**Background**

After a stroke or a hand injury, the fingers stiffen unless they are moved many times a day. Therapists and families need a tabletop motorised hand orthosis that bends and straightens the four fingers of an adult's left hand while the patient sits at a table. The maker is a small workshop that cuts, bends, drills, sews and assembles. Local suppliers offer sheet cutting, machining, casting, moulding, printing, finishing and circuit assembly.

**Goals**

- Swing the fingers through at least 90 degrees, with a full cycle in no more than 10 s, for 30-minute sessions.
- Move four stiff fingers that together resist with 15 N where the device drives them, plus a limp hand of 0.5 kg.
- Turn back when the hand clenches, and never push with more than 35 N.
- Keep the swing limited by something other than electronics.
- Let a helper free the fingers without tools and with the power off, pulling no more than 40 N.
- Fit finger joints up to 75 mm round, swelling included.

**Constraints**

- 60 units a year.
- No more than 400 mm long, 230 mm deep and 340 mm high at any point of the motion, adapter lead excluded.
- No more than 1 kg without the adapter.
- Carry 2 kg of resting forearm.
- Stand empty on a table that slopes 5 degrees, in any position of the moving parts.
- Run from an external 12 V adapter with a 5.5 x 2.1 mm barrel plug, drawing no more than 6 W.
- Indoor use; wiped with a damp cloth.

---

### What the fingers ask of the drive

The motor shaft runs through the line of the knuckles. The fingers are driven by a bar 44 mm out and 50 mm to the side of that axis. The bar can slide 11 mm, so its radius varies from 60 to 68 mm. The torque adds up as follows:

- Stiff fingers: 15 N x 0.068 m = 1.02 N m.
- Four elastic tapes behind the fingers, at a third of stretch: 4 x 2.5 N x 0.021 m = 0.2 N m.
- Limp hand, with the shaft 10 degrees off vertical: 4.9 N x sin 10° x 0.068 m = 0.06 N m.

The total is about 1.3 N m. A 37 mm spur gearmotor rated at 1.4 N m covers it at the drawn angle, 10 degrees open, with little to spare. At the closed end the tapes are about 26 mm longer and by proportion pull 0.36 N m. The limp hand's weight helps the closing, because the frame slopes down toward the elbow, so even without that help the motor needs about 1.02 + 0.36 = 1.38 N m there, just within its rating. The current limit holds it to 1.4 N m as the hand closes, and to 1 N m as it opens, because the tapes then pull with the motor. Either way 1.2 N m reaches the fingers at the drawn angle. With the bar at the inner end of its slide, that is 20 N square to the radius, or 1.2 / 0.041 = 29 N straight across the slide.

### Hand on edge, driven from both ends

| Choice | Alternative | Why it loses |
|---|---|---|
| Hand on edge, thumb up, shaft near vertical | Palm down | The hand's weight adds 4.9 N x 0.068 m = 0.33 N m; the total of 1.55 N m exceeds the motor's rating |
| Gearmotor straight on the knuckle axis | Linear actuator on a 30 mm arm | 105 degrees needs a 48 mm stroke; the lever falls to 18 mm at the ends, where it needs 70 N. It also takes up room beside the forearm |
| Ladder held by the shaft above and a pivot below | One arm hanging from the shaft | The fingers pull 106 mm below the crank: 15 N x 0.106 m = 1.6 N m of tilt on the gearbox's bearings |
| Steel spine | Aluminium spine | With 58 g in place of 170 g, the empty unit holds itself down with 0.33 N m on a 5-degree slope, where a limp hand on the open ladder tips it with 0.37 N m |

An upright behind the hand carries the motor on a rail and shelf, and the lower pivot on a bracket. A spine runs back from it, with the foam cradle on its front and the control box behind. Two equal stands carry the frame, and a foot riveted to the front one reaches 60 mm forward under the ladder. The rear stand is riveted higher on the frame, so the forearm slopes 10 degrees down toward the elbow.

### A ladder that twists less than its slots allow

Crank, idler, two angle links and a tie bar make a rigid frame. The finger bar lies in a slot at each link, so it can follow the fingers as they curl.

The tie bar carries torque down to the lower link. If the lower end took all of 1 N m, the 20 x 3 mm bar would twist 1000 x 158.5 / (26,000 x 163) = 0.037 rad, or 2.1 degrees. The 2 mm finger bar in its 2.5 mm slots tolerates 2.9 degrees between its ends. A 2 mm tie bar would twist 3.5 degrees at only half that torque, and the finger bar would bind. At 1.4 N m the 3 mm bar sees 1400 / 54 = 26 MPa.

The finger bar is 20 x 2 mm. With 15 N at the middle of the tapes it sees about 50 MPa through a rivet hole.

The crank is held under a brass hub by three M2.5 screws on an 11.5 mm circle, each taking 1.4 / 0.00575 / 3 = 81 N. One M4 screw bears on the shaft's flat. Below, the idler turns on a brass bush with 0.08 mm play.

### Letting go, and never going too far

The gearbox can hardly be driven backward, so the hand needs its own way out. The upper slot is closed by a spring strip with a shallow cone near its tip. A pull on the finger bar lifts the strip 1.3 mm, and the bar comes out. Pulling the strip's flared end aside also frees it.

The controller turns back at 45 degrees open and 60 degrees closed, read by a Hall sensor in the shelf over a ring magnet in the hub. It turns back sooner if the motor meets its current limit, which the controller sets for each direction. Behind it stands a 4 mm steel post in a closed slot of the idler, which stops the ladder 5 degrees beyond each end. The post takes 1.4 / 0.008 = 175 N. The slot is 4.8 mm wide, too narrow for a finger.

### Elastic against the skin

Each finger has a 20 mm tape from the upright to the finger bar, cut to 108 mm between rivets so that it is taut when empty. A loop 70 mm round inside is sewn on each. A third of stretch takes it to 93 mm. A webbing band keeps the four tapes side by side.

### Sixty a year: flat blanks and one rivet diameter

No moulding or stamping tool pays back at 60 units. Most pieces are laser blanks, and nearly all rivets are 3.2 mm in 3.3 mm holes. On the rail and links the rivets stand 8 to 9.5 mm from the heel, so that a 10 mm nosepiece passes the flange.

| Pieces | Material | Process |
|---|---|---|
| Upright, shelf, crank, tie bar, finger bar, cradle washers | 5052-H32 | laser, tumbled |
| Idler, pivot arm | 5052-H32 | laser, then reamed or countersunk in a jig |
| Top rail, bracket, links, front foot | 5052-H32 | laser, brake |
| Spine | galvanised DX51D | laser, cut edges painted with zinc, tapped |
| Stands | 5052-H32 strip | sheared, bent, drilled |
| Clips | 301 spring steel | laser; the upper one flared |
| Hub, pivot bush | brass C360 | turned |
| Stop post, detent rivet | stainless 304 | turned, peened in place |
| Spacers | 6061-T6 | drilled and parted from bar |
| Loops, band, straps | fabric | laser, which seals the edges |
| Cradle | foam | cut, rolled hot |
| Box, lid | PA12 | sintered from powder |
| Drive board | FR4 | etched, placed |

Bought: gearmotor, sensor, magnet, latching button, elastic tape, connectors, rivets and screws.

### Leads that cross no joint

Motor, sensor and control box all sit on the fixed frame, so no wire crosses a moving joint. The two motor wires are tied to the rail. With the three sensor wires they are tied again at the upright, and enter the box through a split grommet. The supply cord leaves the frame at the elbow end. Each lead has its own keyed plug that fits no other socket. The button breaks the motor's supply directly. It is a start and stop control, not an emergency stop.

### Building it and getting back in

1. Peen the stop post into the pivot arm and glue the sensor into the shelf; rivet upright, bracket, arm, rail, shelf, spine, stands and front foot into one frame.
2. Screw the motor to the shelf.
3. Rivet the ladder with the finger bar inside, lift it onto the shaft, and fit the lower pivot and hub screw.
4. Fit the box, board, leads and lid.
5. Rivet on the sewn panel, then straps and cradle.
6. Let the controller creep to both stops without a hand and store them.

Two screws open the box. With the finger bar out of its slots, the hub screw and pivot screw release the ladder. Worn tapes mean drilling out rivets.

### Check against the brief

| Target | Verdict |
|---|---|
| 90 degrees | Met: the crank swings 105 |
| Cycle within 10 s | Met by calculation: 210 / 34 = 6.2 s, under 8 s with soft starts |
| 30-minute sessions | To be tested for motor heat |
| 15 N and a limp hand | Met by calculation: 1.3 of 1.4 N m at the drawn angle, and about 1.38 N m at the closed end, where the tapes stretch further. The margin is thin and is to be tested there; softer tapes would widen it |
| Turn back; 35 N at most | 35 N isn't shown at the closed end. As the hand opens, the tapes pull with the motor, and a single limit of 1.7 N m would let a sudden clench meet (1.7 + 0.2) / 0.041 = 46 N. The limit is therefore 1 N m for opening and 1.4 N m for closing, where the tapes pull against the motor, and the controller turns back as soon as it is met: 1.2 / 0.041 = 29 N either way at the drawn angle. At the closed end, where the tapes pull harder, opening gives about (1 + 0.36) / 0.041 = 33 N before the motor's rotor runs on. That run-on must be worked out, the opening speed lowered if it takes the push past 35 N, and the result measured with a sudden clench. At the drawn angle both limits leave only 0.1 N m above the load, for starts too, which is also to be tested |
| Limit without electronics | Post and slot are there, and at full torque the twist of ladder and upright together may add about 6 degrees. Their strength isn't shown if the current limit fails: the fuse's 0.5 A gives about 1.4 x 0.5 / 0.27 = 2.6 N m, or 324 N on the post, and more until it trips. Post, arm and tie bar must be worked out for that |
| Release within 40 N | Estimated at 25 to 35 N; to be tested |
| Joints of 75 mm | Met if the loops are elastic: 70 mm relaxed, 93 mm stretched. 75 mm needs 7%, and their fabric has yet to be specified for it |
| 400 x 230 x 340 mm | Met: about 331 x 201 x 305 mm over the whole swing; 361 mm long with the supply socket on the table |
| 1 kg | Met on estimate: a full sum of pieces comes to about 780 g |
| 2 kg forearm | Met by calculation in spine and stands: 20 N x 40 mm of twist gives 7 MPa in the spine, and 20 N x 44 mm shared by a stand's two legs gives about 44 MPa. The cradle's fixing is to be tested |
| 5-degree slope | Met on estimate: centre of mass at least 45 mm inside the line round stands and foot, and 144 mm up, so it tips at about 17 degrees; to be tested |
| 12 V, 6 W | Met: (0.27 + 0.015) A x 12 V = 3.4 W with the electronics; the fuse is 0.5 A. The supply socket takes the 5.5 x 2.1 mm plug |
| Wiped clean | Met for the metal: zinc paint covers the steel spine's cut edges, which could rust if bare. The riveted straps can't come off for washing. Not shown for foam and fabric, whose grades must be chosen to stand wiping |

The weakest point is balance. The motor hangs ahead of the front stand, because the pivot bracket takes the upright's front lower corner. On the stands alone, about 1.3 N down on the finger bar would lift the rear stand of the empty unit. The forearm would have to be strapped in before the fingers, and come out last, and someone will forget that order.

The front foot is there for that moment. With the ladder fully open, a limp hand's 4.9 N acts at most 70 mm ahead of the foot's edge, and the empty unit's 7.6 N acts 75 mm behind it: 0.34 N m against 0.57 N m, or 0.37 against 0.47 N m on a 5-degree slope. The foot also reaches 15 mm farther toward the palm than the stand, for a hand on the closed ladder. About 8 N down on the open bar still tips the empty unit, so the forearm should still go in first and come out last. Whether the buyer can live with that order is still to be asked; if not, the foot must reach farther forward. This is to be tested in every position of the ladder.

design.py (build123d, millimetres) builds the pieces and their assembly, and ends with product, the parts list, where each made piece names the folder of its shop programs. Its other words: bodies: what moves as one, the first standing still; joins: how the copies of a body hold; joints: a tree, each at 0 in the pose drawn; holds_by: the pair that keeps a setting, or hand, or load; stops: copies that meet at the end of a range; cables: drawn only; order: each copy with the way it comes from, and how far; show: about six seconds of the product at work; slings: cloth or cord fast to two bodies; carries: the load of its use; yearly: how many are made in a year; spec: the ratings, loads, sizes and flows of such a product; drives: what moves each axis; tools: tool points with their payload. Part 1 of 2:

FILE: design.py
"""Tabletop finger flexion trainer, left hand: a gearmotor swings a riveted ladder that closes and opens four fingers."""
import math
from collections import namedtuple

from build123d import *


# Sizes are the splint's own: z along the motor shaft, x toward the fingertips, y toward the back of the hand.
LEAN = 10  # the forearm slopes down to the elbow, because the rear stand sits higher on the frame
LIFT = 14  # the splint's origin over the table
CRANK_ANGLE = 10
OPEN_ANGLE, SHUT_ANGLE = 45, -60  # the crank at the ends of the controller's stroke
OVERRUN = 5  # from each end of the stroke to its hard stop
OPEN_STOP, SHUT_STOP = OPEN_ANGLE + OVERRUN, SHUT_ANGLE - OVERRUN
RATED_TORQUE, PEAK_TORQUE = 1.4, 1.4  # N m: the gearmotor's rating, and the bridge's current limit as the hand closes; it is 1 N m as the hand opens, and the controller turns back at either
CRANK_SPEED = 34  # degrees a second at rated torque, after the drop in cord, fuse, diode and bridge
FINGER_FORCE, FINGER_BEARING = 15, 50  # N from four stiff fingers, square to the line from the shaft to the finger bar

# Stock
STRIP_T = 2
THIN_T = 1.5
SPINE_T = 3  # galvanised steel, its cut edges painted with zinc, tapped for the control box
TIE_BAR_T = 3  # it drives the lower link, and twists less than the finger bar's play in its slots
CLIP_T = 1  # stainless spring strip, so that the upper clip springs back
ANGLE_LEG = 15  # these are bent from sheet
LEG_GAUGE = 9  # rivet line on an angle's leg, from the heel
CORNER_R = 1.5
TAPE_T = 1
LAYER_GAP = 0.05  # between two turns of one strap

# Blind rivets, ISO 15977
RIVET_D, RIVET_HOLE = 3.2, 3.3
RIVET_HEAD_D, RIVET_RIM, RIVET_CROWN = 6.7, 0.45, 1.3
RIVET_BULB_D, RIVET_TAIL, MANDREL_D = 4.6, 3, 2
RIVET_PITCH = 10
RIVET_EDGE = 6
BACKING_D, BACKING_T = 9, 1
WIDE_WASHER_D = 12
SHANK_D, SHANK_HOLE, PEENED_D, PEENED_H = 3, 3.1, 4.6, 1  # of the turned rivets: detent and stop post
M3_CLEAR, M4_CLEAR = 3.4, 4.5
TIE_HOLE_PITCH = 6

# Upright
UPRIGHT_X, UPRIGHT_W = -55, 46
UPRIGHT_Y = 32  # the face toward the hand
UPRIGHT_Z, UPRIGHT_H = 43, 190
BACK_Y = UPRIGHT_Y + STRIP_T
UPRIGHT_LEFT, UPRIGHT_RIGHT = UPRIGHT_X - UPRIGHT_W / 2, UPRIGHT_X + UPRIGHT_W / 2
UPRIGHT_TIE = (-52, 196)

# Top rail and motor shelf
RAIL_TOP = 236
RAIL_END = 19
RAIL_HEEL = BACK_Y + THIN_T
RAIL_EDGE = RAIL_HEEL - ANGLE_LEG
RAIL_WEB = 9  # depth of the upright leg under the shelf
RAIL_MITRE = 6  # on the free corner toward the elbow
RAIL_NOTCH_D = 9  # clears the rear motor screw
RAIL_RIVETS = [(UPRIGHT_X + k * 13, RAIL_TOP - 8) for k in (-1, 0, 1)]
RAIL_TIE = (-29, RAIL_EDGE + TIE_HOLE_PITCH - 0.5)
SHELF_LEFT, SHELF_RIGHT, SHELF_FRONT = -25, 22.5, -21
SHELF_R = 3
SHELF_TOP = RAIL_TOP + STRIP_T
SHELF_RIVETS = [(x, RAIL_HEEL - LEG_GAUGE) for x in (SHELF_LEFT + RIVET_EDGE, RAIL_END - RIVET_EDGE)]

# Angle sensor: a ring magnet in the hub, north toward the hub screw, under a linear Hall sensor that lies in a slot of the shelf, marked face up
MAGNET_D, MAGNET_BORE, MAGNET_H, MAGNET_EDGE, GLUE_GAP = 12, 8, 3, 0.2, 0.1
SENSOR_BEARING = (OPEN_ANGLE + SHUT_ANGLE) / 2 + 90  # north comes toward its back as the hand opens, so it rises as the sine of the angle from mid-stroke
SENSOR_W, SENSOR_L, SENSOR_T, SLEEVE_L = 4, 3.15, 1.5, 10  # TO-92
SENSOR_FROM, SENSOR_SLOT_TO, SENSOR_SLOT_R = 8.5, 31, 0.5

# Gearmotor: the standard face of a 37 mm spur gearbox
GEARBOX_D, GEARBOX_L, FACE_PLATE_T = 37, 29, 3
CAN_D, CAN_L = 33, 22
MOTOR_L = GEARBOX_L + CAN_L
REAR_BOSS_D, REAR_BOSS_H, REAR_SHAFT_D, REAR_SHAFT_H = 8.5, 4, 2, 7
SHAFT_OFFSET, SHAFT_BEARING = 7, -60  # from the gearbox's middle
SHAFT_D, SHAFT_FLAT, SHAFT_L, FLAT_L = 6, 5.5, 21, 12
BOSS_D, BOSS_H = 12, 6
MOUNT_CIRCLE, MOUNT_DEPTH, MOUNT_ANGLES = 31, 4, (-30, 90, 210)
NOTCH_W, NOTCH_ANGLE = 5.5, -70  # for the gearbox's own screws
WRAP_T, WRAP_LAP, WRAP_TURN = 0.3, 0.15, 8
LEAD_ANGLE = 135  # where the wires leave the motor's top
TAG_R, TAG_PITCH, TAG_W, TAG_T, TAG_H = 10, 4.4, 2.4, 0.5, 4.5
BOOT_W, BOOT_H, BOOT_FROM, BOOT_TO, BOOT_WALL = 9, 7, 5, 15.5, 0.8

# Hub and crank
HUB_D, HUB_H, HUB_Z = 17, 12, 216
HUB_CHAMFER = 0.4
POCKET_D, POCKET_H = MAGNET_D + 2 * GLUE_GAP, MAGNET_H + GLUE_GAP
HUB_SCREW_D, HUB_SCREW_PITCH, HUB_SCREW_L, HUB_SCREW_Z = 4, 0.7, 16, 6  # class 10.9, tightened to 2 N m on the flat
CRANK_W = 25
CRANK_Z = HUB_Z - STRIP_T
CRANK_SCREW_D, CRANK_SCREW_PITCH, CRANK_SCREW_L, CRANK_SCREW_HOLE, CRANK_CIRCLE = 2.5, 0.45, 6, 2.9, 11.5
CRANK_THREAD_L, CRANK_DRILL_L = 5, 7

# Lower pivot
BRACKET_W, BRACKET_H, BRACKET_R = 25, 23, 2
BRACKET_LEFT = UPRIGHT_RIGHT - BRACKET_W
BRACKET_X = UPRIGHT_RIGHT - BRACKET_W / 2
BRACKET_RIVETS = [(BRACKET_X - 7.5, 61), (BRACKET_X + 7.5, 61), (BRACKET_X, 55)]  # the rivet tool's nose clears the foot
ARM_W, ARM_NOSE = 23, 10
ARM_Z = UPRIGHT_Z + STRIP_T
ARM_ROOT_Y = 20
ARM_MITRE = (20, 16)
ARM_RIVETS = [(-38, 1), (-48, 8), (-38, 13)]
IDLER_W = 20
PIVOT_D, PIVOT_PLAY, END_PLAY = 7, 0.08, 0.3
BUSH_BORE, BUSH_FLANGE_D, BUSH_FLANGE_T = 4.1, 10, 0.5
BUSH_L = BUSH_FLANGE_T + STRIP_T + END_PLAY
IDLER_Z = ARM_Z - BUSH_FLANGE_T - STRIP_T
M4_WASHER_T = 0.8

# Hard stops: a post under the pivot arm ends flush in a closed slot of the idler, too narrow for a finger
STOP_D, STOP_RADIUS, STOP_CHAMFER = 4, 8, 0.3
STOP_BEARING = (OPEN_STOP + SHUT_STOP) / 2 + 180  # so that the idler fits either way up
STOP_L = BUSH_FLANGE_T + STRIP_T
STOP_PLAY = 0.4  # on each side, so that the bush can be set in line with the motor's shaft
EYE_D, EYE_SHIFT = 22, 3  # the idler's end, drawn out under the pivot arm

# Ladder, in the crank's own directions
LINK_HEEL = 46.5  # the links' outer face, from the shaft
LINK_FACE = LINK_HEEL - THIN_T
SLOT_W = 2.5
CLIP_FACE = LINK_FACE - SLOT_W
UPPER_LINK_Z, LOWER_LINK_Z = HUB_Z + THIN_T, IDLER_Z - THIN_T
LADDER_Z = (UPPER_LINK_Z + LOWER_LINK_Z) / 2
RUNG_GAUGE = UPPER_LINK_Z - LOWER_LINK_Z - 2 * LEG_GAUGE
UPPER_LINK_END, LOWER_LINK_END = -70, -80
LINK_MITRE = 10
CORNER_RIVETS = [(LINK_HEEL - LEG_GAUGE - 0.5, k * RIVET_PITCH / 2) for k in (-1, 1)]
CLIP_W, CLIP_START, CLIP_NOSE_R = 12, -13, 5.5
CLIP_ROOT_Y, CLIP_HEEL_Y, CLIP_TIP_Y = -18, -28, -65
FLARE_Y = -70.5
LINK_FLARE, LINK_FLARE_L, LINK_FLARE_R = 55, 15, 2
CLIP_FLARE, CLIP_FLARE_L, CLIP_FLARE_R = 35, 10, 4
SPACER_D = 6
DETENT_CONE_D, DETENT_CONE_H, DETENT_SLOPE = 6, 1.8, 35  # shallow enough for the dry bar to ride over it
BAR_W, BAR_R = 20, 3
TIE_BAR_Y, TIE_BAR_L = -2, 169
FINGER_BAR_Y, FINGER_BAR_L = -50, 171
FINGER_BAR_X = LINK_FACE - SLOT_W / 2
SLIDE_IN = CLIP_HEEL_Y - SPACER_D / 2 - (FINGER_BAR_Y + BAR_W / 2)
SLIDE_OUT = CLIP_TIP_Y + SPACER_D / 2 - (FINGER_BAR_Y - BAR_W / 2)

# Elastic panel of a tape for each finger, its cross band, and loops
BAND_W, BAND_PITCH, BAND_LOW = 20, 21.5, 77
BAND_Z = [BAND_LOW + k * BAND_PITCH for k in range(4)]
PANEL_W, PANEL_Z = 3 * BAND_PITCH + BAND_W, sum(BAND_Z) / 4
BAND_FREE_L = 108  # between its rivets as cut: taut at every angle when empty, and stretched by a third round the hand
BAND_ROOT_X, BAND_RIVET_X, BAND_FOLD_X, BAND_FOLD_R = -42, -50, -55, 2.5  # folded back over its rivet
BAND_DROP_X, BAND_DROP_R = -44, 12
KNUCKLE_R, FINGER_R = 25, 10
LOOP_RUN, LOOP_ANGLE = 28, 27  # the straight that carries the loops, and its angle to the finger bar
BAR_RIVET_Y = FINGER_BAR_Y + 2
LOOP_W, LOOP_H, LOOP_CORNER, LOOP_SEAM = 20, 21, 5, 0.5
LOOP_GIRTH = 70  # inside and unstretched: it passes the middle joint of a man's middle finger
LOOP_SETBACK = (7, 0.5, 0.5, 0.5)  # the little finger is shorter
WEBBING_W = 25
CROSS_SETBACK, CROSS_FOLD_R = 25, 1.5  # from the knuckles
THUMB_RIVET, THUMB_SLOPE = (-63, 179), 45
THUMB_REACH, THUMB_OUT, THUMB_R = 31, 24, 11
THUMB_BACK, THUMB_BACK_R, THUMB_FOOT, THUMB_FOOT_R = 8, 7, 6.5, 4

# Forearm
SPINE_LEFT, SPINE_RIGHT, SPINE_TOP, SPINE_H, SPINE_R = -217, -56, 130, 40, 3
HEEL_L, HEEL_DROP, HEEL_SLANT = 37, 20, 5  # it reaches down to the rear stand
SPINE_BACK = BACK_Y + SPINE_T
SPINE_Z, FOREARM_Z = SPINE_TOP - SPINE_H / 2, 98
SPINE_RIVETS = [(UPRIGHT_LEFT + RIVET_EDGE + i * RIVET_PITCH, SPINE_Z + k * (SPINE_H / 2 - RIVET_EDGE)) for i in (0, 1) for k in (-1, 1)]
SPINE_TIE = (-186, 82)
CRADLE_FRONT, CRADLE_L = -104, 125
CRADLE_R, CRADLE_FLAT, FOAM_T, FOAM_SINK = 39, 13, 10, 5
CRADLE_TOP_ARC, CRADLE_BOTTOM_ARC = 178, 147
CRADLE_RIVETS_X = (-200, -149)  # the front one lies under the strap
CRADLE_SPACER_D, CRADLE_SPACER_L = 12, FOAM_T - FOAM_SINK  # the rivets clamp through it, and draw washer and head below the foam's face
PAD_L, PAD_W, PAD_R = 19, 16, 6
STRAP_W, STRAP_T, STRAP_SAG, STRAP_TAIL, STRAP_TAIL_ANGLE = 50, 1.5, 3, 14, 8
WRIST_X, WRIST_R, WRIST_FLAT = -91, 32.5, 18
WRIST_END, WRIST_TAIL = 150, 10  # where the outer end lifts off, as a pull tab

# Stands, square to the table; the steel spine behind the front one offsets the motor and ladder ahead of it
STAND_W, STAND_H, STAND_KNEE, STAND_SPAN, STAND_R = 15, 68, 42, 112, 4
STAND_HOLES = (52, 52 + RIVET_PITCH)
FRONT_STAND_X, REAR_STAND_X = -78, -219

# Front foot, on the front stand's rivets: it reaches under the ladder, so that a limp hand can't tip the empty splint
FOOT_FRONT, FOOT_W, FOOT_NOSE = -10, 80, 12
FOOT_RISE, FOOT_GAP = 46, 1.5  # past the stand's rear leg

# Control box, seen from behind
BOX_W, BOX_H, BOX_D, BOX_WALL, BOX_R = 46, 50, 38, 2, 2.5
BOX_X, BOX_Z = UPRIGHT_LEFT - 1 - BOX_W / 2, 131
POST_D, PILOT_D, PILOT_L = 7, 2.3, 9
TAPPING_D, TAPPING_L, TAPPING_HOLE = 2.9, 9.5, 3.2
LID_SCREWS = [(k * (5 - BOX_W / 2), k * (BOX_H / 2 - 5)) for k in (-1, 1)]  # no post stands beside the button's nut
LID_LIP, LID_PLAY = 1.5, 0.3
MOUNT_SCREWS = [(-10, -6.5), (10, -6.5)]  # from inside, into the spine
MOUNT_SCREW_D, MOUNT_SCREW_PITCH, MOUNT_SCREW_L, MOUNT_HOLE, M3_WASHER_T = 3, 0.5, 6, 3.6, 0.5
BOARD_W, BOARD_H, BOARD_T, BOARD_Z, BOARD_R = 40, 32, 1.6, 10, 1
BOARD_SCREWS = [(-16, 12), (16, -12)]
BOARD_RESTS, REST_D = [(-17.5, -13.5), (17.5, 13.5)], 4
BOARD_TOP = BOARD_Z + BOARD_T
BUTTON_X, BUTTON_DEPTH = 4, 22
BUTTON_THREAD, BUTTON_HOLE, BEZEL_D, BEZEL_TOP_D, BEZEL_H = 12, 12.3, 15, 13, 6
CAP_D, CAP_H, CAP_TRAVEL = 10, 4, 2.5
BUTTON_THREAD_L, BUTTON_BODY_L, BUTTON_TAG_L, BUTTON_TAG_PITCH, BUTTON_NUT, BUTTON_NUT_T = 8, 15, 4, 5, 14, 2.5
ENTRY_DEPTH = 30  # of both cables, from the box's front
ENTRY_WALL, ENTRY_RECESS_D = 1.5, 13  # thinned to the panel that grommet and bushing take
RELIEF_X, RELIEF_HOLE, RELIEF_FLATS, RELIEF_HEAD, RELIEF_HEAD_T, RELIEF_TAIL = 2.5, 10, 9, 13, 5.6, 8.4
GROMMET_HOLE, GROMMET_BORE, GROMMET_D, GROMMET_LIP, GROMMET_SLIT = 6, 4, 9, 1.5, 0.2

# Board sockets: each lead has a plug of its own, which fits no other socket
Series = namedtuple("Series", "name pitch pin end width height shift wall floor plug_top")
Socket = namedtuple("Socket", "series count hole at angle")
XH = Series("XH", pitch=2.5, pin=0.64, end=2.45, width=5.75, height=7, shift=-0.5, wall=0.8, floor=2, plug_top=9.8)  # JST
PH = Series("PH", pitch=2, pin=0.5, end=1.95, width=4.5, height=6, shift=-0.55, wall=0.5, floor=1.7, plug_top=8)  # JST
PIN_TAIL, PIN_GRIP = 3.4, 0.04
SUPPLY_SOCKET = Socket(XH, 2, hole=1, at=(4.2, -11), angle=0)
MOTOR_SOCKET = Socket(XH, 3, hole=0.95, at=(-14.5, -1.75), angle=-90)
BUTTON_SOCKET = Socket(PH, 2, hole=0.75, at=(-4, -9), angle=0)
SENSOR_SOCKET = Socket(PH, 3, hole=0.75, at=(14.8, 9.5), angle=0)
GROMMET_Y = MOTOR_SOCKET.at[1]

# Leads
CORD_D, WIRE_D, CORE_D, SIGNAL_D = 5, 1.6, 1.4, 0.9
CORD_BEND, WIRE_BEND, SIGNAL_BEND = 17, 5.5, 3
TIE_W, TIE_T, TIE_HEAD_L, TIE_HEAD_W, TIE_HEAD_H = 2.5, 1, 5, 4.7, 3.6
CORD_TIE_H, WIRE_TIE_H = SPINE_T + CORD_D + 0.2, 5.7
MOTOR_TIE_Z = 7.5
JACK_D, JACK_L, JACK_AT = 11, 36, (-275, 0)  # in-line DC socket 5.5 x 2.1, on the table

ON_BASE = (Align.CENTER, Align.CENTER, Align.MIN)
UNDER = (Align.CENTER, Align.CENTER, Align.MAX)
SPLINT = Pos(0, 0, LIFT) * Rot(0, -LEAN, 0)
SWING = SPLINT * Rot(0, 0, CRANK_ANGLE)


def polar(radius, angle, centre=(0, 0)):
    return centre[0] + radius * math.cos(math.radians(angle)), centre[1] + radius * math.sin(math.radians(angle))


def turned(point, angle):
    return polar(point[1], angle + 90, polar(point[0], angle))


def seen_from(origin, points):
    return [(x - origin[0], y - origin[1]) for x, y in points]


def tie_holes(centre, angle):
    return [polar(k * TIE_HOLE_PITCH / 2, angle, centre) for k in (-1, 1)]


def stand_rivets(x):
    """A stand's two rivets, as x and z on the leaning frame."""
    return [turned((x, z - LIFT), -LEAN) for z in STAND_HOLES]


MOTOR_CENTRE = polar(-SHAFT_OFFSET, SHAFT_BEARING)
MOTOR_SCREWS = [polar(MOUNT_CIRCLE / 2, a, MOTOR_CENTRE) for a in MOUNT_ANGLES]
CRANK_SCREWS = [polar(CRANK_CIRCLE / 2, a) for a in (60, 180, 300)]
STOP_POST = polar(STOP_RADIUS, STOP_BEARING)
MOUNT_SCREWS_ON_SPINE = [(BOX_X - x, BOX_Z + y) for x, y in MOUNT_SCREWS]


def outline(*corners):
    """A polygon through (x, y, corner radius), anticlockwise."""
    with BuildSketch() as sketch:
        Polygon(*[c[:2] for c in corners], align=None)
        for x, y, radius in corners:
            if radius:
                fillet(sketch.vertices().sort_by_distance((x, y, 0))[0], radius)
    return sketch.sketch


def headings(posts):
    """The direction of each straight of a band laid round posts (x, y, radius); a positive radius turns it left."""
    return [math.degrees(math.atan2(b[1] - a[1], b[0] - a[0]) - math.asin((b[2] - a[2]) / math.dist(a[:2], b[:2]))) for a, b in zip(posts, posts[1:])]


def ribbon(posts, thickness, plane=Plane.XY):
    """The section of a strip whose middle runs round the posts; the first and last, of radius 0, are its ends."""
    ways = headings(posts)
    with BuildSketch(plane) as section:
        with BuildLine():
            ends = []
            for side in (-thickness / 2, thickness / 2):
                runs = [[polar(p[2] + side, way - 90, p) for p in pair] for way, pair in zip(ways, zip(posts, posts[1:]))]
                for run in runs:
                    Line(*run)
                for way, run, following in zip(ways, runs, runs[1:]):
                    TangentArc(run[1], following[0], tangent=polar(1, way))
                ends.append((runs[0][0], runs[-1][1]))
            for across in zip(*ends):
                Line(*across)
        make_face()
    return section.sketch


def angle_section(leg_x, leg_y, thickness, radius, plane):
    """A bent angle with its heel at the origin; the legs' signs say which way they point."""
    sx, sy = math.copysign(1, leg_x), math.copysign(1, leg_y)
    centre = radius + thickness
    return ribbon([(leg_x, sy * thickness / 2, 0), (sx * centre, sy * centre, -sx * sy * (radius + thickness / 2)), (sx * thickness / 2, leg_y, 0)], thickness, plane)


def flare_posts(thickness, start, angle, length, inside):
    """A strip along -y with a face at x = 0, whose end is bent toward +x, or -x for a negative angle."""
    x, radius = -thickness / 2, math.copysign(inside + thickness / 2, angle)
    centre = (x + radius, FLARE_Y)
    return [(x, start, 0), (*centre, radius), (*polar(length, angle - 90, polar(radius, angle - 180, centre)), 0)]


# ---- Fixed frame

def make_upright():
    holes = [*RAIL_RIVETS, *BRACKET_RIVETS, *SPINE_RIVETS, *stand_rivets(FRONT_STAND_X), *tie_holes(UPRIGHT_TIE, 0), THUMB_RIVET, *[(BAND_RIVET_X, z) for z in BAND_Z]]
    with BuildPart() as upright:
        with BuildSketch():
            RectangleRounded(UPRIGHT_W, UPRIGHT_H, CORNER_R, align=(Align.CENTER, Align.MIN))
            with Locations(*seen_from((UPRIGHT_X, UPRIGHT_Z), holes)):
                Circle(RIVET_HOLE / 2, mode=Mode.SUBTRACT)
        extrude(amount=STRIP_T)
    return upright.part


def make_spine():
    holes = [*SPINE_RIVETS, *stand_rivets(REAR_STAND_X), *tie_holes(SPINE_TIE, 90), *[(x, FOREARM_Z) for x in (*CRADLE_RIVETS_X, WRIST_X)]]
    length, half = SPINE_RIGHT - SPINE_LEFT, SPINE_H / 2
    corners = [(0, -half - HEEL_DROP), (HEEL_L, -half - HEEL_DROP), (HEEL_L + HEEL_SLANT, -half), (length, -half), (length, half), (0, half)]
    with BuildPart() as spine:
        with BuildSketch():
            add(outline(*[(*corner, SPINE_R) for corner in corners]))
            with Locations(*seen_from((SPINE_LEFT, SPINE_Z), holes)):
                Circle(RIVET_HOLE / 2, mode=Mode.SUBTRACT)
            with Locations(*seen_from((SPINE_LEFT, SPINE_Z), MOUNT_SCREWS_ON_SPINE)):
                Circle(MOUNT_SCREW_D / 2, mode=Mode.SUBTRACT)
        extrude(amount=SPINE_T)
    return spine.part


def make_top_rail():
    """The origin is on the heel, behind the shaft."""
    step = UPRIGHT_RIGHT + ANGLE_LEG - RAIL_WEB
    with BuildPart() as rail:
        extrude(angle_section(-ANGLE_LEG, -ANGLE_LEG, THIN_T, THIN_T, Plane.YZ.offset(UPRIGHT_LEFT)), amount=RAIL_END - UPRIGHT_LEFT, dir=(1, 0, 0))
        with BuildSketch(Plane.XZ):
            Polygon((UPRIGHT_RIGHT, -ANGLE_LEG), (RAIL_END, -ANGLE_LEG), (RAIL_END, -RAIL_WEB), (step, -RAIL_WEB), align=None)
            with Locations(*seen_from((0, RAIL_TOP), RAIL_RIVETS)):
                Circle(RIVET_HOLE / 2)
        extrude(amount=THIN_T, mode=Mode.SUBTRACT)
        with BuildSketch():
            with Locations(*seen_from((0, RAIL_HEEL), [*SHELF_RIVETS, RAIL_TIE])):
                Circle(RIVET_HOLE / 2)
            with Locations((MOTOR_SCREWS[1][0], -ANGLE_LEG)):
                Circle(RAIL_NOTCH_D / 2)
        extrude(amount=-THIN_T, mode=Mode.SUBTRACT)
        chamfer(rail.edges().filter_by(Axis.Z).group_by(Axis.Y)[0].sort_by(Axis.X)[0], RAIL_MITRE)
    return rail.part


def make_motor_shelf():
    with BuildPart() as shelf:
        extrude(outline((SHELF_LEFT, SHELF_FRONT, CORNER_R), (SHELF_RIGHT, SHELF_FRONT, SHELF_R), (SHELF_RIGHT, RAIL_HEEL, SHELF_R), (SHELF_LEFT, RAIL_HEEL, CORNER_R)), amount=STRIP_T)
        Hole((BOSS_D + 0.2) / 2)
        with Locations(*MOTOR_SCREWS):
            Hole(M3_CLEAR / 2)
        with Locations(*SHELF_RIVETS):
            Hole(RIVET_HOLE / 2)
        with BuildSketch():
            with Locations(Location(polar(SENSOR_FROM - SENSOR_SLOT_R, SENSOR_BEARING), SENSOR_BEARING)):
                RectangleRounded(SENSOR_SLOT_TO - SENSOR_FROM + SENSOR_SLOT_R, SENSOR_W + 2 * GLUE_GAP, SENSOR_SLOT_R, align=(Align.MIN, Align.CENTER))
        extrude(amount=STRIP_T, mode=Mode.SUBTRACT)
    return shelf.part


def mitred_corner():
    """The front left corner that bracket and pivot arm share."""
    return [(BRACKET_LEFT, ARM_MITRE[1] - ARM_W / 2, SHELF_R), (BRACKET_LEFT + ARM_MITRE[0], -ARM_W / 2, SHELF_R)]


def make_lower_bracket():
    """The origin is on the crank's axis, under the foot."""
    knee = UPRIGHT_Y - BRACKET_R - STRIP_T
    foot = outline((BRACKET_LEFT, knee, 0), *mitred_corner(), (UPRIGHT_RIGHT, -ARM_W / 2, CORNER_R), (UPRIGHT_RIGHT, knee, 0))
    with BuildPart() as bracket:
        extrude(foot, amount=STRIP_T)
        extrude(angle_section(-2 * BRACKET_R - STRIP_T, BRACKET_H, STRIP_T, BRACKET_R, Plane((BRACKET_LEFT, UPRIGHT_Y, 0), (0, 1, 0), (1, 0, 0))), amount=BRACKET_W, dir=(1, 0, 0))
        fillet(bracket.edges().filter_by(Axis.Y).group_by(Axis.Z)[-1], CORNER_R)
        with Locations(*ARM_RIVETS):
            Hole(RIVET_HOLE / 2)
        with BuildSketch(Plane.XZ.offset(-UPRIGHT_Y)):
            with Locations(*seen_from((0, UPRIGHT_Z), BRACKET_RIVETS)):
                Circle(RIVET_HOLE / 2)
        extrude(amount=STRIP_T, mode=Mode.SUBTRACT)
    return bracket.part


def make_pivot_arm():
    with BuildPart() as arm:
        extrude(outline((BRACKET_LEFT, ARM_ROOT_Y, CORNER_R), *mitred_corner(), (ARM_NOSE, -ARM_W / 2, ARM_NOSE), (ARM_NOSE, ARM_W / 2, ARM_NOSE),
                        (UPRIGHT_RIGHT + ARM_ROOT_Y - ARM_W / 2, ARM_W / 2, SHELF_R), (UPRIGHT_RIGHT, ARM_ROOT_Y, SHELF_R)), amount=STRIP_T)
        Hole(M4_CLEAR / 2)
        with Locations(*ARM_RIVETS):
            Hole(RIVET_HOLE / 2)
        with Locations((*STOP_POST, STRIP_T)):
            CounterSinkHole(SHANK_HOLE / 2, PEENED_D / 2, counter_sink_angle=90)
    return arm.part


def make_stop_post():
    """Peened flush into the countersink of the pivot arm, whose underside is at z = 0."""
    with BuildPart() as post:
        with BuildSketch(Plane.XZ):
            with BuildLine():
                Polyline((0, -STOP_L), (STOP_D / 2, -STOP_L), (STOP_D / 2, 0), (SHANK_D / 2, 0), (SHANK_D / 2, STRIP_T - (PEENED_D - SHANK_D) / 2), (PEENED_D / 2, STRIP_T), (0, STRIP_T), close=True)
            make_face()
        revolve(axis=Axis.Z)
        chamfer(post.edges().filter_by(GeomType.CIRCLE).sort_by(Axis.Z)[0], STOP_CHAMFER)
    return post.part


def stand_posts():
    """A triangle whose two ends meet behind the frame: x runs backward from the frame's back, y up from the table."""
    middle, half, low = STRIP_T, STRIP_T / 2, STAND_R + STRIP_T / 2
    return [(middle - half, STAND_H, 0), (middle - half - STAND_R, STAND_KNEE, -STAND_R), (middle - STAND_SPAN / 2, low, STAND_R),
            (middle + STAND_SPAN / 2, low, STAND_R), (middle + half + STAND_R, STAND_KNEE, -STAND_R), (middle + half, STAND_H, 0)]


def make_stand():
    with BuildPart() as stand:
        extrude(ribbon([*stand_posts()[:3], (STRIP_T, STRIP_T / 2, 0)], STRIP_T), amount=STAND_W / 2, both=True)
        mirror(about=Plane.YZ.offset(STRIP_T))
        with BuildSketch(Plane.YZ):
            with Locations(*[(z, 0) for z in STAND_HOLES]):
                Circle(RIVET_HOLE / 2)
        extrude(amount=2 * STRIP_T, mode=Mode.SUBTRACT)
    return stand.part


def make_front_foot():
    """The origin is on the heel, below the front stand's rivets: a web behind the stand, and a plate on the table ahead of it."""
    back, side, front = -STAND_W / 2, STAND_W / 2 + FOOT_GAP, FOOT_FRONT - FRONT_STAND_X
    with BuildPart() as foot:
        extrude(angle_section(-FOOT_W, STAND_H, STRIP_T, BRACKET_R, Plane.YZ.offset(back)), amount=front - back, dir=(1, 0, 0))
        with Locations((side, 0, 0)):
            Box(2 * STAND_W, 3 * FOOT_W, 2 * FOOT_RISE, align=(Align.MAX, Align.CENTER, Align.CENTER), mode=Mode.SUBTRACT)
        with BuildSketch(Plane.XZ):
            Polygon((side, STAND_H), (front, FOOT_NOSE), (front, STAND_H), align=None)
            with Locations(*[(0, z) for z in STAND_HOLES]):
                Circle(RIVET_HOLE / 2)
        extrude(amount=STRIP_T, mode=Mode.SUBTRACT)
        fillet(foot.edges().filter_by(Axis.Z).group_by(Axis.Y)[0], 2 * SHELF_R)
        fillet(foot.edges().filter_by(Axis.Y).group_by(Axis.X)[0], CORNER_R)
    return foot.part


# ---- Moving ladder

def make_hub():
    with BuildPart() as hub:
        Cylinder(HUB_D / 2, HUB_H, align=ON_BASE)
        with Locations((0, 0, HUB_H)):
            CounterBoreHole(SHAFT_D / 2, POCKET_D / 2, POCKET_H)  # for the 6 mm D shaft, and the magnet
        pocket_corner = hub.faces().filter_by(Plane.XY).sort_by(Axis.Z)[1].outer_wire().edges()
        chamfer(hub.edges().filter_by(GeomType.CIRCLE) - pocket_corner, HUB_CHAMFER)
        with Locations(*CRANK_SCREWS):
            Cylinder(CRANK_SCREW_D / 2, CRANK_THREAD_L, align=ON_BASE, mode=Mode.SUBTRACT)
            Cylinder((CRANK_SCREW_D - CRANK_SCREW_PITCH) / 2, CRANK_DRILL_L, align=ON_BASE, mode=Mode.SUBTRACT)
        with BuildSketch(Plane.YZ):
            with Locations((0, HUB_SCREW_Z)):
                Circle(HUB_SCREW_D / 2)
        extrude(amount=HUB_D / 2, mode=Mode.SUBTRACT)
    return hub.part


def lever(width):
    """Crank or idler: round at the axis, and square where the link is riveted on."""
    with BuildSketch() as sketch:
        Rectangle(CLIP_FACE, width, align=(Align.MIN, Align.CENTER))
        fillet(sketch.vertices().group_by(Axis.X)[-1], CORNER_R)
        Circle(width / 2)
        with Locations(*CORNER_RIVETS):
            Circle(RIVET_HOLE / 2, mode=Mode.SUBTRACT)
    return sketch.sketch


def make_crank():
    with BuildPart() as crank:
        extrude(lever(CRANK_W), amount=STRIP_T)
        with Locations(*CRANK_SCREWS):
            Hole(CRANK_SCREW_HOLE / 2)
    return crank.part


def make_idler():
    """The ends of its curved slot are the crank's hard stops."""
    sweep = OPEN_STOP - SHUT_STOP - 2 * math.degrees(STOP_PLAY / STOP_RADIUS)
    with BuildPart() as idler:
        with BuildSketch() as blank:
            add(lever(IDLER_W))
            with Locations((-EYE_SHIFT, 0)):
                Circle(EYE_D / 2)
            fillet(blank.vertices().filter_by_position(Axis.X, 0, IDLER_W / 2), EYE_D / 2)
            with BuildLine(mode=Mode.PRIVATE):
                track = CenterArc((0, 0), STOP_RADIUS, 180 - sweep / 2, sweep)
            SlotArc(track, STOP_D + 2 * STOP_PLAY, mode=Mode.SUBTRACT)
        extrude(amount=STRIP_T)
        Hole(PIVOT_D / 2)
    return idler.part


def make_pivot_bush():
    with BuildPart() as bush:
        Cylinder(BUSH_FLANGE_D / 2, BUSH_FLANGE_T, align=ON_BASE)
        Cylinder((PIVOT_D - PIVOT_PLAY) / 2, BUSH_L, align=ON_BASE)
        chamfer(bush.edges().sort_by(Axis.Z)[-1], END_PLAY)
        Hole(BUSH_BORE / 2)
    return bush.part


def link_holes(side, along):
    """The rivet holes in a link's upright leg, which points up for side 1 and down for -1."""
    with BuildSketch(Plane.YZ) as holes:
        with Locations(*[(y, side * LEG_GAUGE) for y in (TIE_BAR_Y - RIVET_PITCH / 2, TIE_BAR_Y + RIVET_PITCH / 2, *along)]):
            Circle(RIVET_HOLE / 2)
    return holes.sketch


def make_upper_link():
    """The origin is on the heel, on the crank's middle line."""
    flare = flare_posts(THIN_T, UPPER_LINK_END, LINK_FLARE, LINK_FLARE_L, LINK_FLARE_R)
    with BuildPart() as link:
        extrude(angle_section(-ANGLE_LEG, -ANGLE_LEG, THIN_T, THIN_T, Plane.XZ.offset(-CRANK_W / 2)), amount=CRANK_W / 2 - UPPER_LINK_END, dir=(0, -1, 0))
        extrude(ribbon(flare, THIN_T, Plane.XY.offset(-ANGLE_LEG)), amount=CLIP_W, dir=(0, 0, 1))
        fillet(link.edges().filter_by(lambda e: abs(e.length - THIN_T) < 1e-3 and math.dist((e.center().X, e.center().Y), flare[-1][:2]) < 1e-3), CLIP_NOSE_R)
        fillet(link.edges().filter_by(Axis.Z).group_by(Axis.X)[0], CORNER_R)
        extrude(link_holes(-1, (CLIP_ROOT_Y, CLIP_HEEL_Y)), amount=-THIN_T, mode=Mode.SUBTRACT)
        with Locations(*seen_from((LINK_HEEL, 0), CORNER_RIVETS)):
            Hole(RIVET_HOLE / 2)
    return link.part


def make_lower_link():
    with BuildPart() as link:
        extrude(angle_section(-ANGLE_LEG, ANGLE_LEG, THIN_T, THIN_T, Plane.XZ.offset(-IDLER_W / 2)), amount=IDLER_W / 2 - LOWER_LINK_END, dir=(0, -1, 0))
        nose = link.edges().group_by(Axis.Y)[0]
        fillet([nose.sort_by(Axis.X)[0], nose.sort_by(Axis.Z)[-1]], LINK_MITRE)
        extrude(link_holes(1, (CLIP_HEEL_Y, CLIP_TIP_Y)), amount=-THIN_T, mode=Mode.SUBTRACT)
        with Locations(*seen_from((LINK_HEEL, 0), CORNER_RIVETS)):
            Hole(RIVET_HOLE / 2)
    return link.part


def make_upper_clip():
    """A leaf that closes the upper slot; pulling its flared end lets the finger bar out."""
    flare = flare_posts(CLIP_T, CLIP_START, -CLIP_FLARE, CLIP_FLARE_L, CLIP_FLARE_R)
    with BuildPart() as clip:
        extrude(ribbon(flare, CLIP_T), amount=CLIP_W / 2, both=True)
        fillet(clip.edges().filter_by(lambda e: abs(e.length - CLIP_T) < 1e-3 and math.dist((e.center().X, e.center().Y), flare[-1][:2]) < 1e-3), CLIP_NOSE_R)
        with BuildSketch(Plane.YZ):
            with Locations((CLIP_ROOT_Y, 0), (CLIP_HEEL_Y, 0)):
                Circle(RIVET_HOLE / 2)
            with Locations((CLIP_TIP_Y, 0)):
                Circle(SHANK_HOLE / 2)
        extrude(amount=-CLIP_T, mode=Mode.SUBTRACT)
    return clip.part


def make_lower_clip():
    with BuildPart() as clip:
        extrude(outline((LOWER_LINK_END, -CLIP_W / 2, CLIP_NOSE_R), (CLIP_START, -CLIP_W / 2, CORNER_R), (CLIP_START, CLIP_W / 2, CORNER_R), (LOWER_LINK_END, CLIP_W / 2, CLIP_NOSE_R)), amount=CLIP_T)
        with Locations((CLIP_HEEL_Y, 0), (CLIP_TIP_Y, 0)):
            Hole(RIVET_HOLE / 2)
    return clip.part


def make_slot_spacer():
    with BuildPart() as spacer:
        Cylinder(SPACER_D / 2, SLOT_W, align=ON_BASE)
        Hole(RIVET_HOLE / 2)
    return spacer.part


def make_detent():
    """Peened into the upper clip, whose slot face is at z = 0; the cone keeps the finger bar in."""
    tip = DETENT_CONE_D / 2 - DETENT_CONE_H / math.tan(math.radians(DETENT_SLOPE))
    with BuildPart() as rivet:
        with BuildSketch(Plane.XZ):
            with BuildLine():
                Polyline((0, -CLIP_T - PEENED_H), (0, DETENT_CONE_H), (tip, DETENT_CONE_H), (DETENT_CONE_D / 2, 0), (SHANK_D / 2, 0), (SHANK_D / 2, -CLIP_T), (PEENED_D / 2, -CLIP_T))
                TangentArc((0, -CLIP_T - PEENED_H), (PEENED_D / 2, -CLIP_T), tangent=(1, 0))
            make_face()
        revolve(axis=Axis.Z)
    return rivet.part


def make_tie_bar():
    with BuildPart() as bar:
        with BuildSketch():
            RectangleRounded(TIE_BAR_L, BAR_W, CORNER_R)
            with GridLocations(RUNG_GAUGE, RIVET_PITCH, 2, 2):
                Circle(RIVET_HOLE / 2, mode=Mode.SUBTRACT)
        extrude(amount=TIE_BAR_T)
    return bar.part


def make_finger_bar():
    with BuildPart() as bar:
        with BuildSketch():
            RectangleRounded(FINGER_BAR_L, BAR_W, BAR_R)
            with Locations(*[(z - LADDER_Z, FINGER_BAR_Y - BAR_RIVET_Y) for z in BAND_Z]):
                Circle(RIVET_HOLE / 2, mode=Mode.SUBTRACT)
        extrude(amount=STRIP_T)
    return bar.part


# ---- Bands, straps and cradle, in the shape that the hand gives them

def band_posts():
    """From the upright, behind the fingers and round the finger bar."""
    root, wrap = UPRIGHT_Y - TAPE_T / 2, (STRIP_T + TAPE_T) / 2
    finger = (FINGER_BAR_X - wrap - FINGER_R, FINGER_BAR_Y + BAR_W / 2)
    knuckle = polar(LOOP_RUN, LOOP_ANGLE + 90, polar(FINGER_R - KNUCKLE_R, LOOP_ANGLE, finger))
    return [(BAND_ROOT_X, root, 0), (BAND_FOLD_X, root - BAND_FOLD_R, BAND_FOLD_R), (BAND_DROP_X, root - 2 * BAND_FOLD_R - BAND_DROP_R, -BAND_DROP_R),
            (*turned(knuckle, CRANK_ANGLE), -KNUCKLE_R), (*turned(finger, CRANK_ANGLE), -FINGER_R),
            (*turned((FINGER_BAR_X, FINGER_BAR_Y - BAR_W / 2), CRANK_ANGLE), wrap), (*turned((FINGER_BAR_X + wrap, finger[1]), CRANK_ANGLE), 0)]


def make_elastic_panel():
    """Four tapes side by side, as stretched: each is folded back over its rivet on the upright, and wrapped round the finger bar."""
    with BuildPart() as panel:
        for z in BAND_Z:
            extrude(ribbon(band_posts(), TAPE_T, Plane.XY.offset(z - PANEL_Z)), amount=BAND_W / 2, both=True)
        with Locations(*[(0, 0, z - PANEL_Z) for z in BAND_Z]):
            with Locations(Location((BAND_RIVET_X, UPRIGHT_Y, 0), (90, 0, 0))):
                Cylinder(RIVET_HOLE / 2, TAPE_T, align=ON_BASE, mode=Mode.SUBTRACT)
            with Locations(Rot(0, 0, CRANK_ANGLE) * Location((FINGER_BAR_X, BAR_RIVET_Y, 0), (0, 90, 0))):
                Cylinder(RIVET_HOLE / 2, STRIP_T + 2 * TAPE_T, mode=Mode.SUBTRACT)
    return panel.part


def make_cross_band():
    """Across the four tapes, whose palm face is at y = 0; its ends are folded behind the outer two."""
    back = -1.5 * TAPE_T
    posts = [(PANEL_W / 2 - BAND_W, back, 0), *[(k * PANEL_W / 2, back + CROSS_FOLD_R, CROSS_FOLD_R) for k in (1, -1)], (BAND_W - PANEL_W / 2, back, 0)]
    with BuildPart() as band:
        extrude(ribbon(posts, TAPE_T), amount=WEBBING_W, dir=(0, 0, 1))
    return band.part


def make_finger_loop():
    """Both ends lie on the band, at y = 0."""
    half, low = (LOOP_H - TAPE_T) / 2, TAPE_T / 2 + LOOP_CORNER
    side = (LOOP_GIRTH - math.pi * (half + LOOP_CORNER - TAPE_T)) / 2 - (half - LOOP_CORNER)
    posts = [(LOOP_SEAM / 2, TAPE_T / 2, 0), (half - LOOP_CORNER, low, LOOP_CORNER), (0, low + side, half), (LOOP_CORNER - half, low, LOOP_CORNER), (-LOOP_SEAM / 2, TAPE_T / 2, 0)]
    with BuildPart() as loop:
        extrude(ribbon(posts, TAPE_T), amount=LOOP_W, dir=(0, 0, 1))
    return loop.part


def make_thumb_loop():
    """Its two ends overlap under the rivet, which stands on the origin along y."""
    under, over = TAPE_T / 2, 1.5 * TAPE_T + LAYER_GAP
    posts = [(-THUMB_FOOT, under, 0), (THUMB_FOOT + 1, under + THUMB_R, THUMB_R), (THUMB_REACH, THUMB_OUT, THUMB_R), (-THUMB_BACK, THUMB_OUT, THUMB_BACK_R),
             (-THUMB_FOOT, over + THUMB_FOOT_R, THUMB_FOOT_R), (THUMB_FOOT, over, 0)]
    with BuildPart() as loop:
        extrude(ribbon(posts, TAPE_T), amount=WEBBING_W / 2, both=True)
        with Locations(Rot(-90, 0, 0)):
            Cylinder(RIVET_HOLE / 2, over + TAPE_T, align=ON_BASE, mode=Mode.SUBTRACT)
    return loop.part


def make_wrist_strap():
    """Like the cradle and the forearm strap: the origin is on the spine's face, x points to the back and y up."""
    x, half, lap = -TAPE_T / 2 - WRIST_R, WRIST_FLAT / 2, WRIST_R + TAPE_T + LAYER_GAP
    end = polar(WRIST_TAIL, WRIST_END - 90, polar(lap, WRIST_END, (x, half)))
    posts = [(x - WRIST_R, half - 5, 0), (x, half, -WRIST_R), (x + (WRIST_R - lap) / 2, -half, -(WRIST_R + lap) / 2), (x, half, -lap), (*end, 0)]
    with BuildPart() as strap:
        extrude(ribbon(posts, TAPE_T), amount=WEBBING_W / 2, both=True)
        with Locations(Rot(0, -90, 0)):
            Cylinder(RIVET_HOLE / 2, TAPE_T, align=ON_BASE, mode=Mode.SUBTRACT)
    return strap.part


def make_cradle():
    half = CRADLE_FLAT / 2
    with BuildPart() as cradle:
        Box(FOAM_T, CRADLE_FLAT, CRADLE_L, align=(Align.MAX, Align.CENTER, Align.MAX))
        for side, arc in ((1, CRADLE_TOP_ARC), (-1, CRADLE_BOTTOM_ARC)):
            with BuildSketch(Plane.XZ.offset(-side * half)):
                Rectangle(FOAM_T, CRADLE_L, align=(Align.MAX, Align.MAX))
            revolve(axis=Axis((-CRADLE_R, side * half, 0), (0, 0, side)), revolution_arc=arc)
        with Locations(*[Location((0, 0, x - CRADLE_FRONT), (0, -90, 0)) for x in CRADLE_RIVETS_X]):
            Cylinder(CRADLE_SPACER_D / 2, FOAM_T, align=ON_BASE, mode=Mode.SUBTRACT)
    return cradle.part


def make_cradle_spacer():
    with BuildPart() as spacer:
        Cylinder(CRADLE_SPACER_D / 2, CRADLE_SPACER_L, align=ON_BASE)
        Hole(RIVET_HOLE / 2)
    return spacer.part


def make_cradle_washer():
    with BuildPart() as washer:
        with BuildSketch():
            RectangleRounded(PAD_W, PAD_L, PAD_R)
            Circle(RIVET_HOLE / 2, mode=Mode.SUBTRACT)
        extrude(amount=THIN_T)
    return washer.part


def make_forearm_strap():
    """Round cradle and spine, and closed on itself by hook and loop over the top."""
    half, inner, edge = CRADLE_FLAT / 2, CRADLE_R + STRAP_T / 2, (SPINE_T + STRAP_T) / 2
    outer = inner + STRAP_T + LAYER_GAP
    end = polar(STRAP_TAIL, -STRAP_TAIL_ANGLE, polar(outer, 90 - STRAP_TAIL_ANGLE, (-CRADLE_R, half)))
    posts = [(-CRADLE_R - inner, half - 2, 0), (-CRADLE_R, half, -inner), *[(SPINE_T / 2, SPINE_Z - FOREARM_Z + k * SPINE_H / 2, -edge) for k in (1, -1)],
             (-CRADLE_R, -half - STRAP_SAG, -outer), (-CRADLE_R, half, -outer), (*end, 0)]
    with BuildPart() as strap:
        extrude(ribbon(posts, STRAP_T), amount=STRAP_W / 2, both=True)
        with Locations(Location((SPINE_T, 0, 0), (0, 90, 0))):
            Cylinder(RIVET_HOLE / 2, STRAP_T, align=ON_BASE, mode=Mode.SUBTRACT)
    return strap.part


# ---- Control box

def make_control_box():
    """The origin is in the middle of the face that lies on the spine; z points to the lid."""
    with BuildPart() as box:
        with BuildSketch():
            RectangleRounded(BOX_W, BOX_H, BOX_R)
        extrude(amount=BOX_D)
        fillet(box.faces().sort_by(Axis.Z)[0].edges(), CORNER_R)
        with BuildSketch(Plane.XY.offset(BOX_WALL)):
            Rectangle(BOX_W - 2 * BOX_WALL, BOX_H - 2 * BOX_WALL)
            with Locations(*[(x * 1.1, y * 1.1) for x, y in LID_SCREWS]):
                RectangleRounded(POST_D + 3.5, POST_D + 3.5, POST_D / 2, mode=Mode.SUBTRACT)
        extrude(amount=BOX_D, mode=Mode.SUBTRACT)
        with Locations((0, 0, BOX_WALL)):
            with Locations(*BOARD_SCREWS):
                Cylinder(POST_D / 2, BOARD_Z - BOX_WALL, align=ON_BASE)
            with Locations(*BOARD_RESTS):
                Cylinder(REST_D / 2, BOARD_Z - BOX_WALL, align=ON_BASE)
        with Locations(*MOUNT_SCREWS):
            Cylinder(MOUNT_HOLE / 2, BOX_WALL, align=ON_BASE, mode=Mode.SUBTRACT)
        with Locations(*[(x, y, BOX_D) for x, y in LID_SCREWS], *[(x, y, BOARD_Z) for x, y in BOARD_SCREWS]):
            Cylinder(PILOT_D / 2, PILOT_L, align=UNDER, mode=Mode.SUBTRACT)
        with Locations(Location((BUTTON_X, BOX_H / 2, BUTTON_DEPTH), (90, 0, 0))):
            Cylinder(BUTTON_HOLE / 2, BOX_WALL, align=ON_BASE, mode=Mode.SUBTRACT)
        for depth, width in ((0, GROMMET_HOLE), (ENTRY_WALL, ENTRY_RECESS_D)):  # open to the lid, so that the leads go in with their plugs on
            with BuildSketch(Plane.YZ.offset(depth - BOX_W / 2)):
                with Locations((GROMMET_Y, BOX_D)):
                    SlotCenterToCenter(2 * (BOX_D - ENTRY_DEPTH), width, rotation=90)
            extrude(amount=BOX_WALL - depth, mode=Mode.SUBTRACT)
        with Locations(Location((RELIEF_X, ENTRY_WALL - BOX_H / 2, ENTRY_DEPTH), (-90, 0, 0))):
            Cylinder(ENTRY_RECESS_D / 2, BOX_WALL - ENTRY_WALL, align=ON_BASE, mode=Mode.SUBTRACT)
        with BuildSketch(Plane.XZ.offset(BOX_H / 2)):
            with Locations((RELIEF_X, ENTRY_DEPTH)):
                Circle(RELIEF_HOLE / 2)
                Rectangle(RELIEF_HOLE, RELIEF_FLATS, mode=Mode.INTERSECT)
        extrude(amount=-BOX_WALL, mode=Mode.SUBTRACT)
    return box.part


def make_box_lid():
    with BuildPart() as lid:
        with BuildSketch():
            RectangleRounded(BOX_W, BOX_H, BOX_R)
        extrude(amount=BOX_WALL)
        fillet(lid.faces().sort_by(Axis.Z)[-1].edges(), CORNER_R)
        with BuildSketch():  # four ribs that centre it between the walls
            with GridLocations(BOX_W - 2 * (BOX_WALL + LID_PLAY) - LID_LIP, 0, 2, 1):
                Rectangle(LID_LIP, BOX_H / 2)
            with GridLocations(0, BOX_H - 2 * (BOX_WALL + LID_PLAY) - LID_LIP, 1, 2):
                Rectangle(BOX_W / 2, LID_LIP)
        extrude(amount=-LID_LIP)
        with Locations((-BOX_W / 2, GROMMET_Y, 0)):  # the tongue that shuts the grommet's slot
            Box(ENTRY_WALL, GROMMET_HOLE - 2 * LID_PLAY, BOX_D - ENTRY_DEPTH - GROMMET_HOLE / 2, align=(Align.MIN, Align.CENTER, Align.MAX))
        with Locations(*LID_SCREWS):
            Hole(TAPPING_HOLE / 2)
    return lid.part


def pins(socket):
    return [((k - (socket.count - 1) / 2) * socket.series.pitch, 0) for k in range(socket.count)]


def pins_on_board(socket):
    return [polar(x, socket.angle, socket.at) for x, _ in pins(socket)]


def make_drive_board():
    with BuildPart() as board:
        with BuildSketch():
            RectangleRounded(BOARD_W, BOARD_H, BOARD_R)
            with Locations(*BOARD_SCREWS):
                Circle(TAPPING_HOLE / 2, mode=Mode.SUBTRACT)
            for socket in (SUPPLY_SOCKET, MOTOR_SOCKET, BUTTON_SOCKET, SENSOR_SOCKET):
                with Locations(*pins_on_board(socket)):
                    Circle(socket.hole / 2, mode=Mode.SUBTRACT)
        extrude(amount=BOARD_T)
    return board.part

# ---- Bought parts

def make_gearmotor():
    """The origin is in the middle of the mounting face."""
    with BuildPart() as motor:
        Cylinder(GEARBOX_D / 2, GEARBOX_L, align=ON_BASE)
        Cylinder(CAN_D / 2, MOTOR_L, align=ON_BASE)
        with Locations((0, 0, MOTOR_L)):
            Cylinder(REAR_BOSS_D / 2, REAR_BOSS_H, align=ON_BASE)
            fillet(motor.edges().sort_by(Axis.Z)[-1], 1)
            Cylinder(REAR_SHAFT_D / 2, REAR_SHAFT_H, align=ON_BASE)
            with Locations(*[Location(turned((TAG_R, k * TAG_PITCH / 2), LEAD_ANGLE), LEAD_ANGLE) for k in (-1, 1)]):
                Box(TAG_W, TAG_T, TAG_H, align=ON_BASE)
        with PolarLocations(GEARBOX_D / 2, 2, NOTCH_ANGLE):
            Box(NOTCH_W, NOTCH_W, FACE_PLATE_T, align=ON_BASE, mode=Mode.SUBTRACT)
        with Locations(*seen_from(MOTOR_CENTRE, MOTOR_SCREWS)):
            Cylinder(3 / 2, MOUNT_DEPTH, align=ON_BASE, mode=Mode.SUBTRACT)
        with Locations(polar(SHAFT_OFFSET, SHAFT_BEARING)):
            Cylinder(BOSS_D / 2, BOSS_H, align=UNDER)
            Cylinder(SHAFT_D / 2 + 0.02, 2 * BOSS_H, mode=Mode.SUBTRACT)
    return motor.part


def make_gearmotor_shaft():
    with BuildPart() as shaft:
        with Locations((0, 0, -SHAFT_L)):
            Cylinder(SHAFT_D / 2 - 0.01, SHAFT_L + BOSS_H - 0.1, align=ON_BASE)
        chamfer(shaft.edges().group_by(Axis.Z)[0], 0.4)
        with Locations((SHAFT_FLAT - SHAFT_D / 2, 0, -SHAFT_L)):
            Box(SHAFT_D, SHAFT_D, FLAT_L, align=(Align.MIN, Align.CENTER, Align.MIN), mode=Mode.SUBTRACT)
    return shaft.part


def make_motor_wrap():
    """Insulating tape over gearbox and can; each turn laps the last."""
    with BuildPart() as wrap:
        with BuildSketch(Plane.XZ):
            for diameter, low, high in ((GEARBOX_D, FACE_PLATE_T, GEARBOX_L + WRAP_T), (CAN_D, GEARBOX_L, MOTOR_L)):
                with Locations((diameter / 2, low)):
                    Rectangle(WRAP_T, high - low, align=Align.MIN)
                with Locations(*[(diameter / 2 + WRAP_T, z) for z in range(low + 9, int(high) - 3, WRAP_TURN)]):
                    Polygon((0, 0), (WRAP_LAP, 0), (0, 3), align=None)
            with Locations((CAN_D / 2, GEARBOX_L)):
                Polygon((0, 0), ((GEARBOX_D - CAN_D) / 2, 0), ((GEARBOX_D - CAN_D) / 2, WRAP_T), (0, 3 * WRAP_T), align=None)
        revolve(axis=Axis.Z)
    return wrap.part


def make_terminal_boot():
    """A hood over the motor's tags, open toward +x."""
    with BuildPart() as boot:
        for wall, mode in ((0, Mode.ADD), (BOOT_WALL, Mode.SUBTRACT)):
            with BuildPart(mode=mode) as hood:
                with Locations((BOOT_FROM + wall, 0, 0)):
                    Box(BOOT_TO - BOOT_FROM, BOOT_W - 2 * wall, BOOT_H - wall, align=(Align.MIN, Align.CENTER, Align.MIN))
                fillet(hood.edges().filter_by(lambda e: e.center().Z > 0.1 and e.center().X < BOOT_TO - 0.1), 3 - wall)
    return boot.part


def make_motor_capacitor():
    with BuildPart() as capacitor:
        Box(2.2, 3, 3.2)
        fillet(capacitor.edges(), 0.6)
        with Locations(Rot(90, 0, 0)):
            Cylinder(0.25, TAG_PITCH - TAG_T)
    return capacitor.part


def make_rivet(grip):
    """As set, with the mandrel's stub in it: the head lies on z = 0."""
    with BuildPart() as rivet:
        with BuildSketch(Plane.XZ):
            with BuildLine():
                Polyline((RIVET_HEAD_D / 2, RIVET_RIM), (RIVET_HEAD_D / 2, 0), (RIVET_D / 2, 0), (RIVET_D / 2, -grip), (RIVET_BULB_D / 2, -grip))
                RadiusArc((RIVET_BULB_D / 2, -grip), (MANDREL_D / 2, -grip - RIVET_TAIL), RIVET_TAIL)
                Polyline((MANDREL_D / 2, -grip - RIVET_TAIL), (0, -grip - RIVET_TAIL), (0, -RIVET_RIM), (MANDREL_D / 2, -RIVET_RIM), (MANDREL_D / 2, RIVET_CROWN))
                TangentArc((MANDREL_D / 2, RIVET_CROWN), (RIVET_HEAD_D / 2, RIVET_RIM), tangent=(1, 0))
            make_face()
        revolve(axis=Axis.Z)
    return rivet.part


def make_ring_magnet():
    with BuildPart() as magnet:
        Cylinder(MAGNET_D / 2, MAGNET_H, align=ON_BASE)
        Hole(MAGNET_BORE / 2)
        fillet(magnet.edges().filter_by(GeomType.CIRCLE), MAGNET_EDGE)
    return magnet.part


def make_angle_sensor():
    """Its nose is on the origin, and its marked, bevelled face looks up; the sleeve covers its leads and their capacitor."""
    with BuildPart() as sensor:
        Box(SENSOR_L, SENSOR_W, SENSOR_T, align=(Align.MIN, Align.CENTER, Align.CENTER))
        chamfer(sensor.edges().filter_by(Axis.X).group_by(Axis.Z)[-1], SENSOR_T / 2)
        with BuildSketch(Plane.YZ.offset(SENSOR_L)):
            SlotOverall(SENSOR_W, SENSOR_T)
        extrude(amount=SLEEVE_L)
    return sensor.part


def make_washer(bore, outside, thickness):
    with BuildPart() as washer:
        Cylinder(outside / 2, thickness, align=ON_BASE)
        Hole(bore / 2)
    return washer.part


def make_pan_screw(d, length, head_d, head_h):
    with BuildPart() as screw:
        Cylinder(head_d / 2, head_h, align=ON_BASE)
        fillet(screw.edges().sort_by(Axis.Z)[-1], 0.55 * head_h)
        Cylinder(d / 2, length, align=UNDER)
        chamfer(screw.edges().sort_by(Axis.Z)[0], 0.12 * d)
        with Locations(*[Location((0, 0, head_h), (0, 0, a)) for a in (0, 90)]):
            Box(0.5 * head_d, 0.2 * d, 0.6 * head_h, align=UNDER, mode=Mode.SUBTRACT)
    return screw.part


def make_button_screw(d, length, head_d, head_h, key):
    with BuildPart() as screw:
        with BuildSketch(Plane.XZ):
            with BuildLine():
                Polyline((0.2 * head_d, head_h), (0, head_h), (0, 0), (head_d / 2, 0), (head_d / 2, 0.15 * head_h))
                RadiusArc((head_d / 2, 0.15 * head_h), (0.2 * head_d, head_h), -0.6 * head_d)
            make_face()
        revolve(axis=Axis.Z)
        Cylinder(d / 2, length, align=UNDER)
        chamfer(screw.edges().sort_by(Axis.Z)[0], 0.12 * d)
        with BuildSketch(Plane.XY.offset(head_h)):
            RegularPolygon(key / 2, 6, major_radius=False)
        extrude(amount=-0.6 * head_h, mode=Mode.SUBTRACT)
    return screw.part


def make_lock_nut():
    with BuildPart() as nut:
        with BuildSketch():
            RegularPolygon(7 / 2, 6, major_radius=False)
        extrude(amount=3.2)
        Cylinder(6.6 / 2, 5, align=ON_BASE)
        fillet(nut.edges().sort_by(Axis.Z)[-1], 0.6)
        Hole(4 / 2)
    return nut.part


def make_button_body():
    with BuildPart() as body:
        Cone(BEZEL_D / 2, BEZEL_TOP_D / 2, BEZEL_H, align=ON_BASE)
        Cylinder(BUTTON_THREAD / 2, BUTTON_THREAD_L, align=UNDER)
        Cylinder(BUTTON_THREAD / 2 - 1, BUTTON_BODY_L, align=UNDER)
        with Locations(*[(k * BUTTON_TAG_PITCH / 2, 0, -BUTTON_BODY_L) for k in (-1, 1)]):
            Box(TAG_T, TAG_W, BUTTON_TAG_L, align=UNDER)
        with Locations((0, 0, BEZEL_H)):
            Cylinder(CAP_D / 2 + 0.1, 3 + CAP_TRAVEL, align=UNDER, mode=Mode.SUBTRACT)
    return body.part


def make_button_cap():
    with BuildPart() as cap:
        with Locations((0, 0, BEZEL_H - 3)):
            Cylinder(CAP_D / 2, CAP_H + 3, align=ON_BASE)
        fillet(cap.edges().sort_by(Axis.Z)[-1], 0.8)
    return cap.part
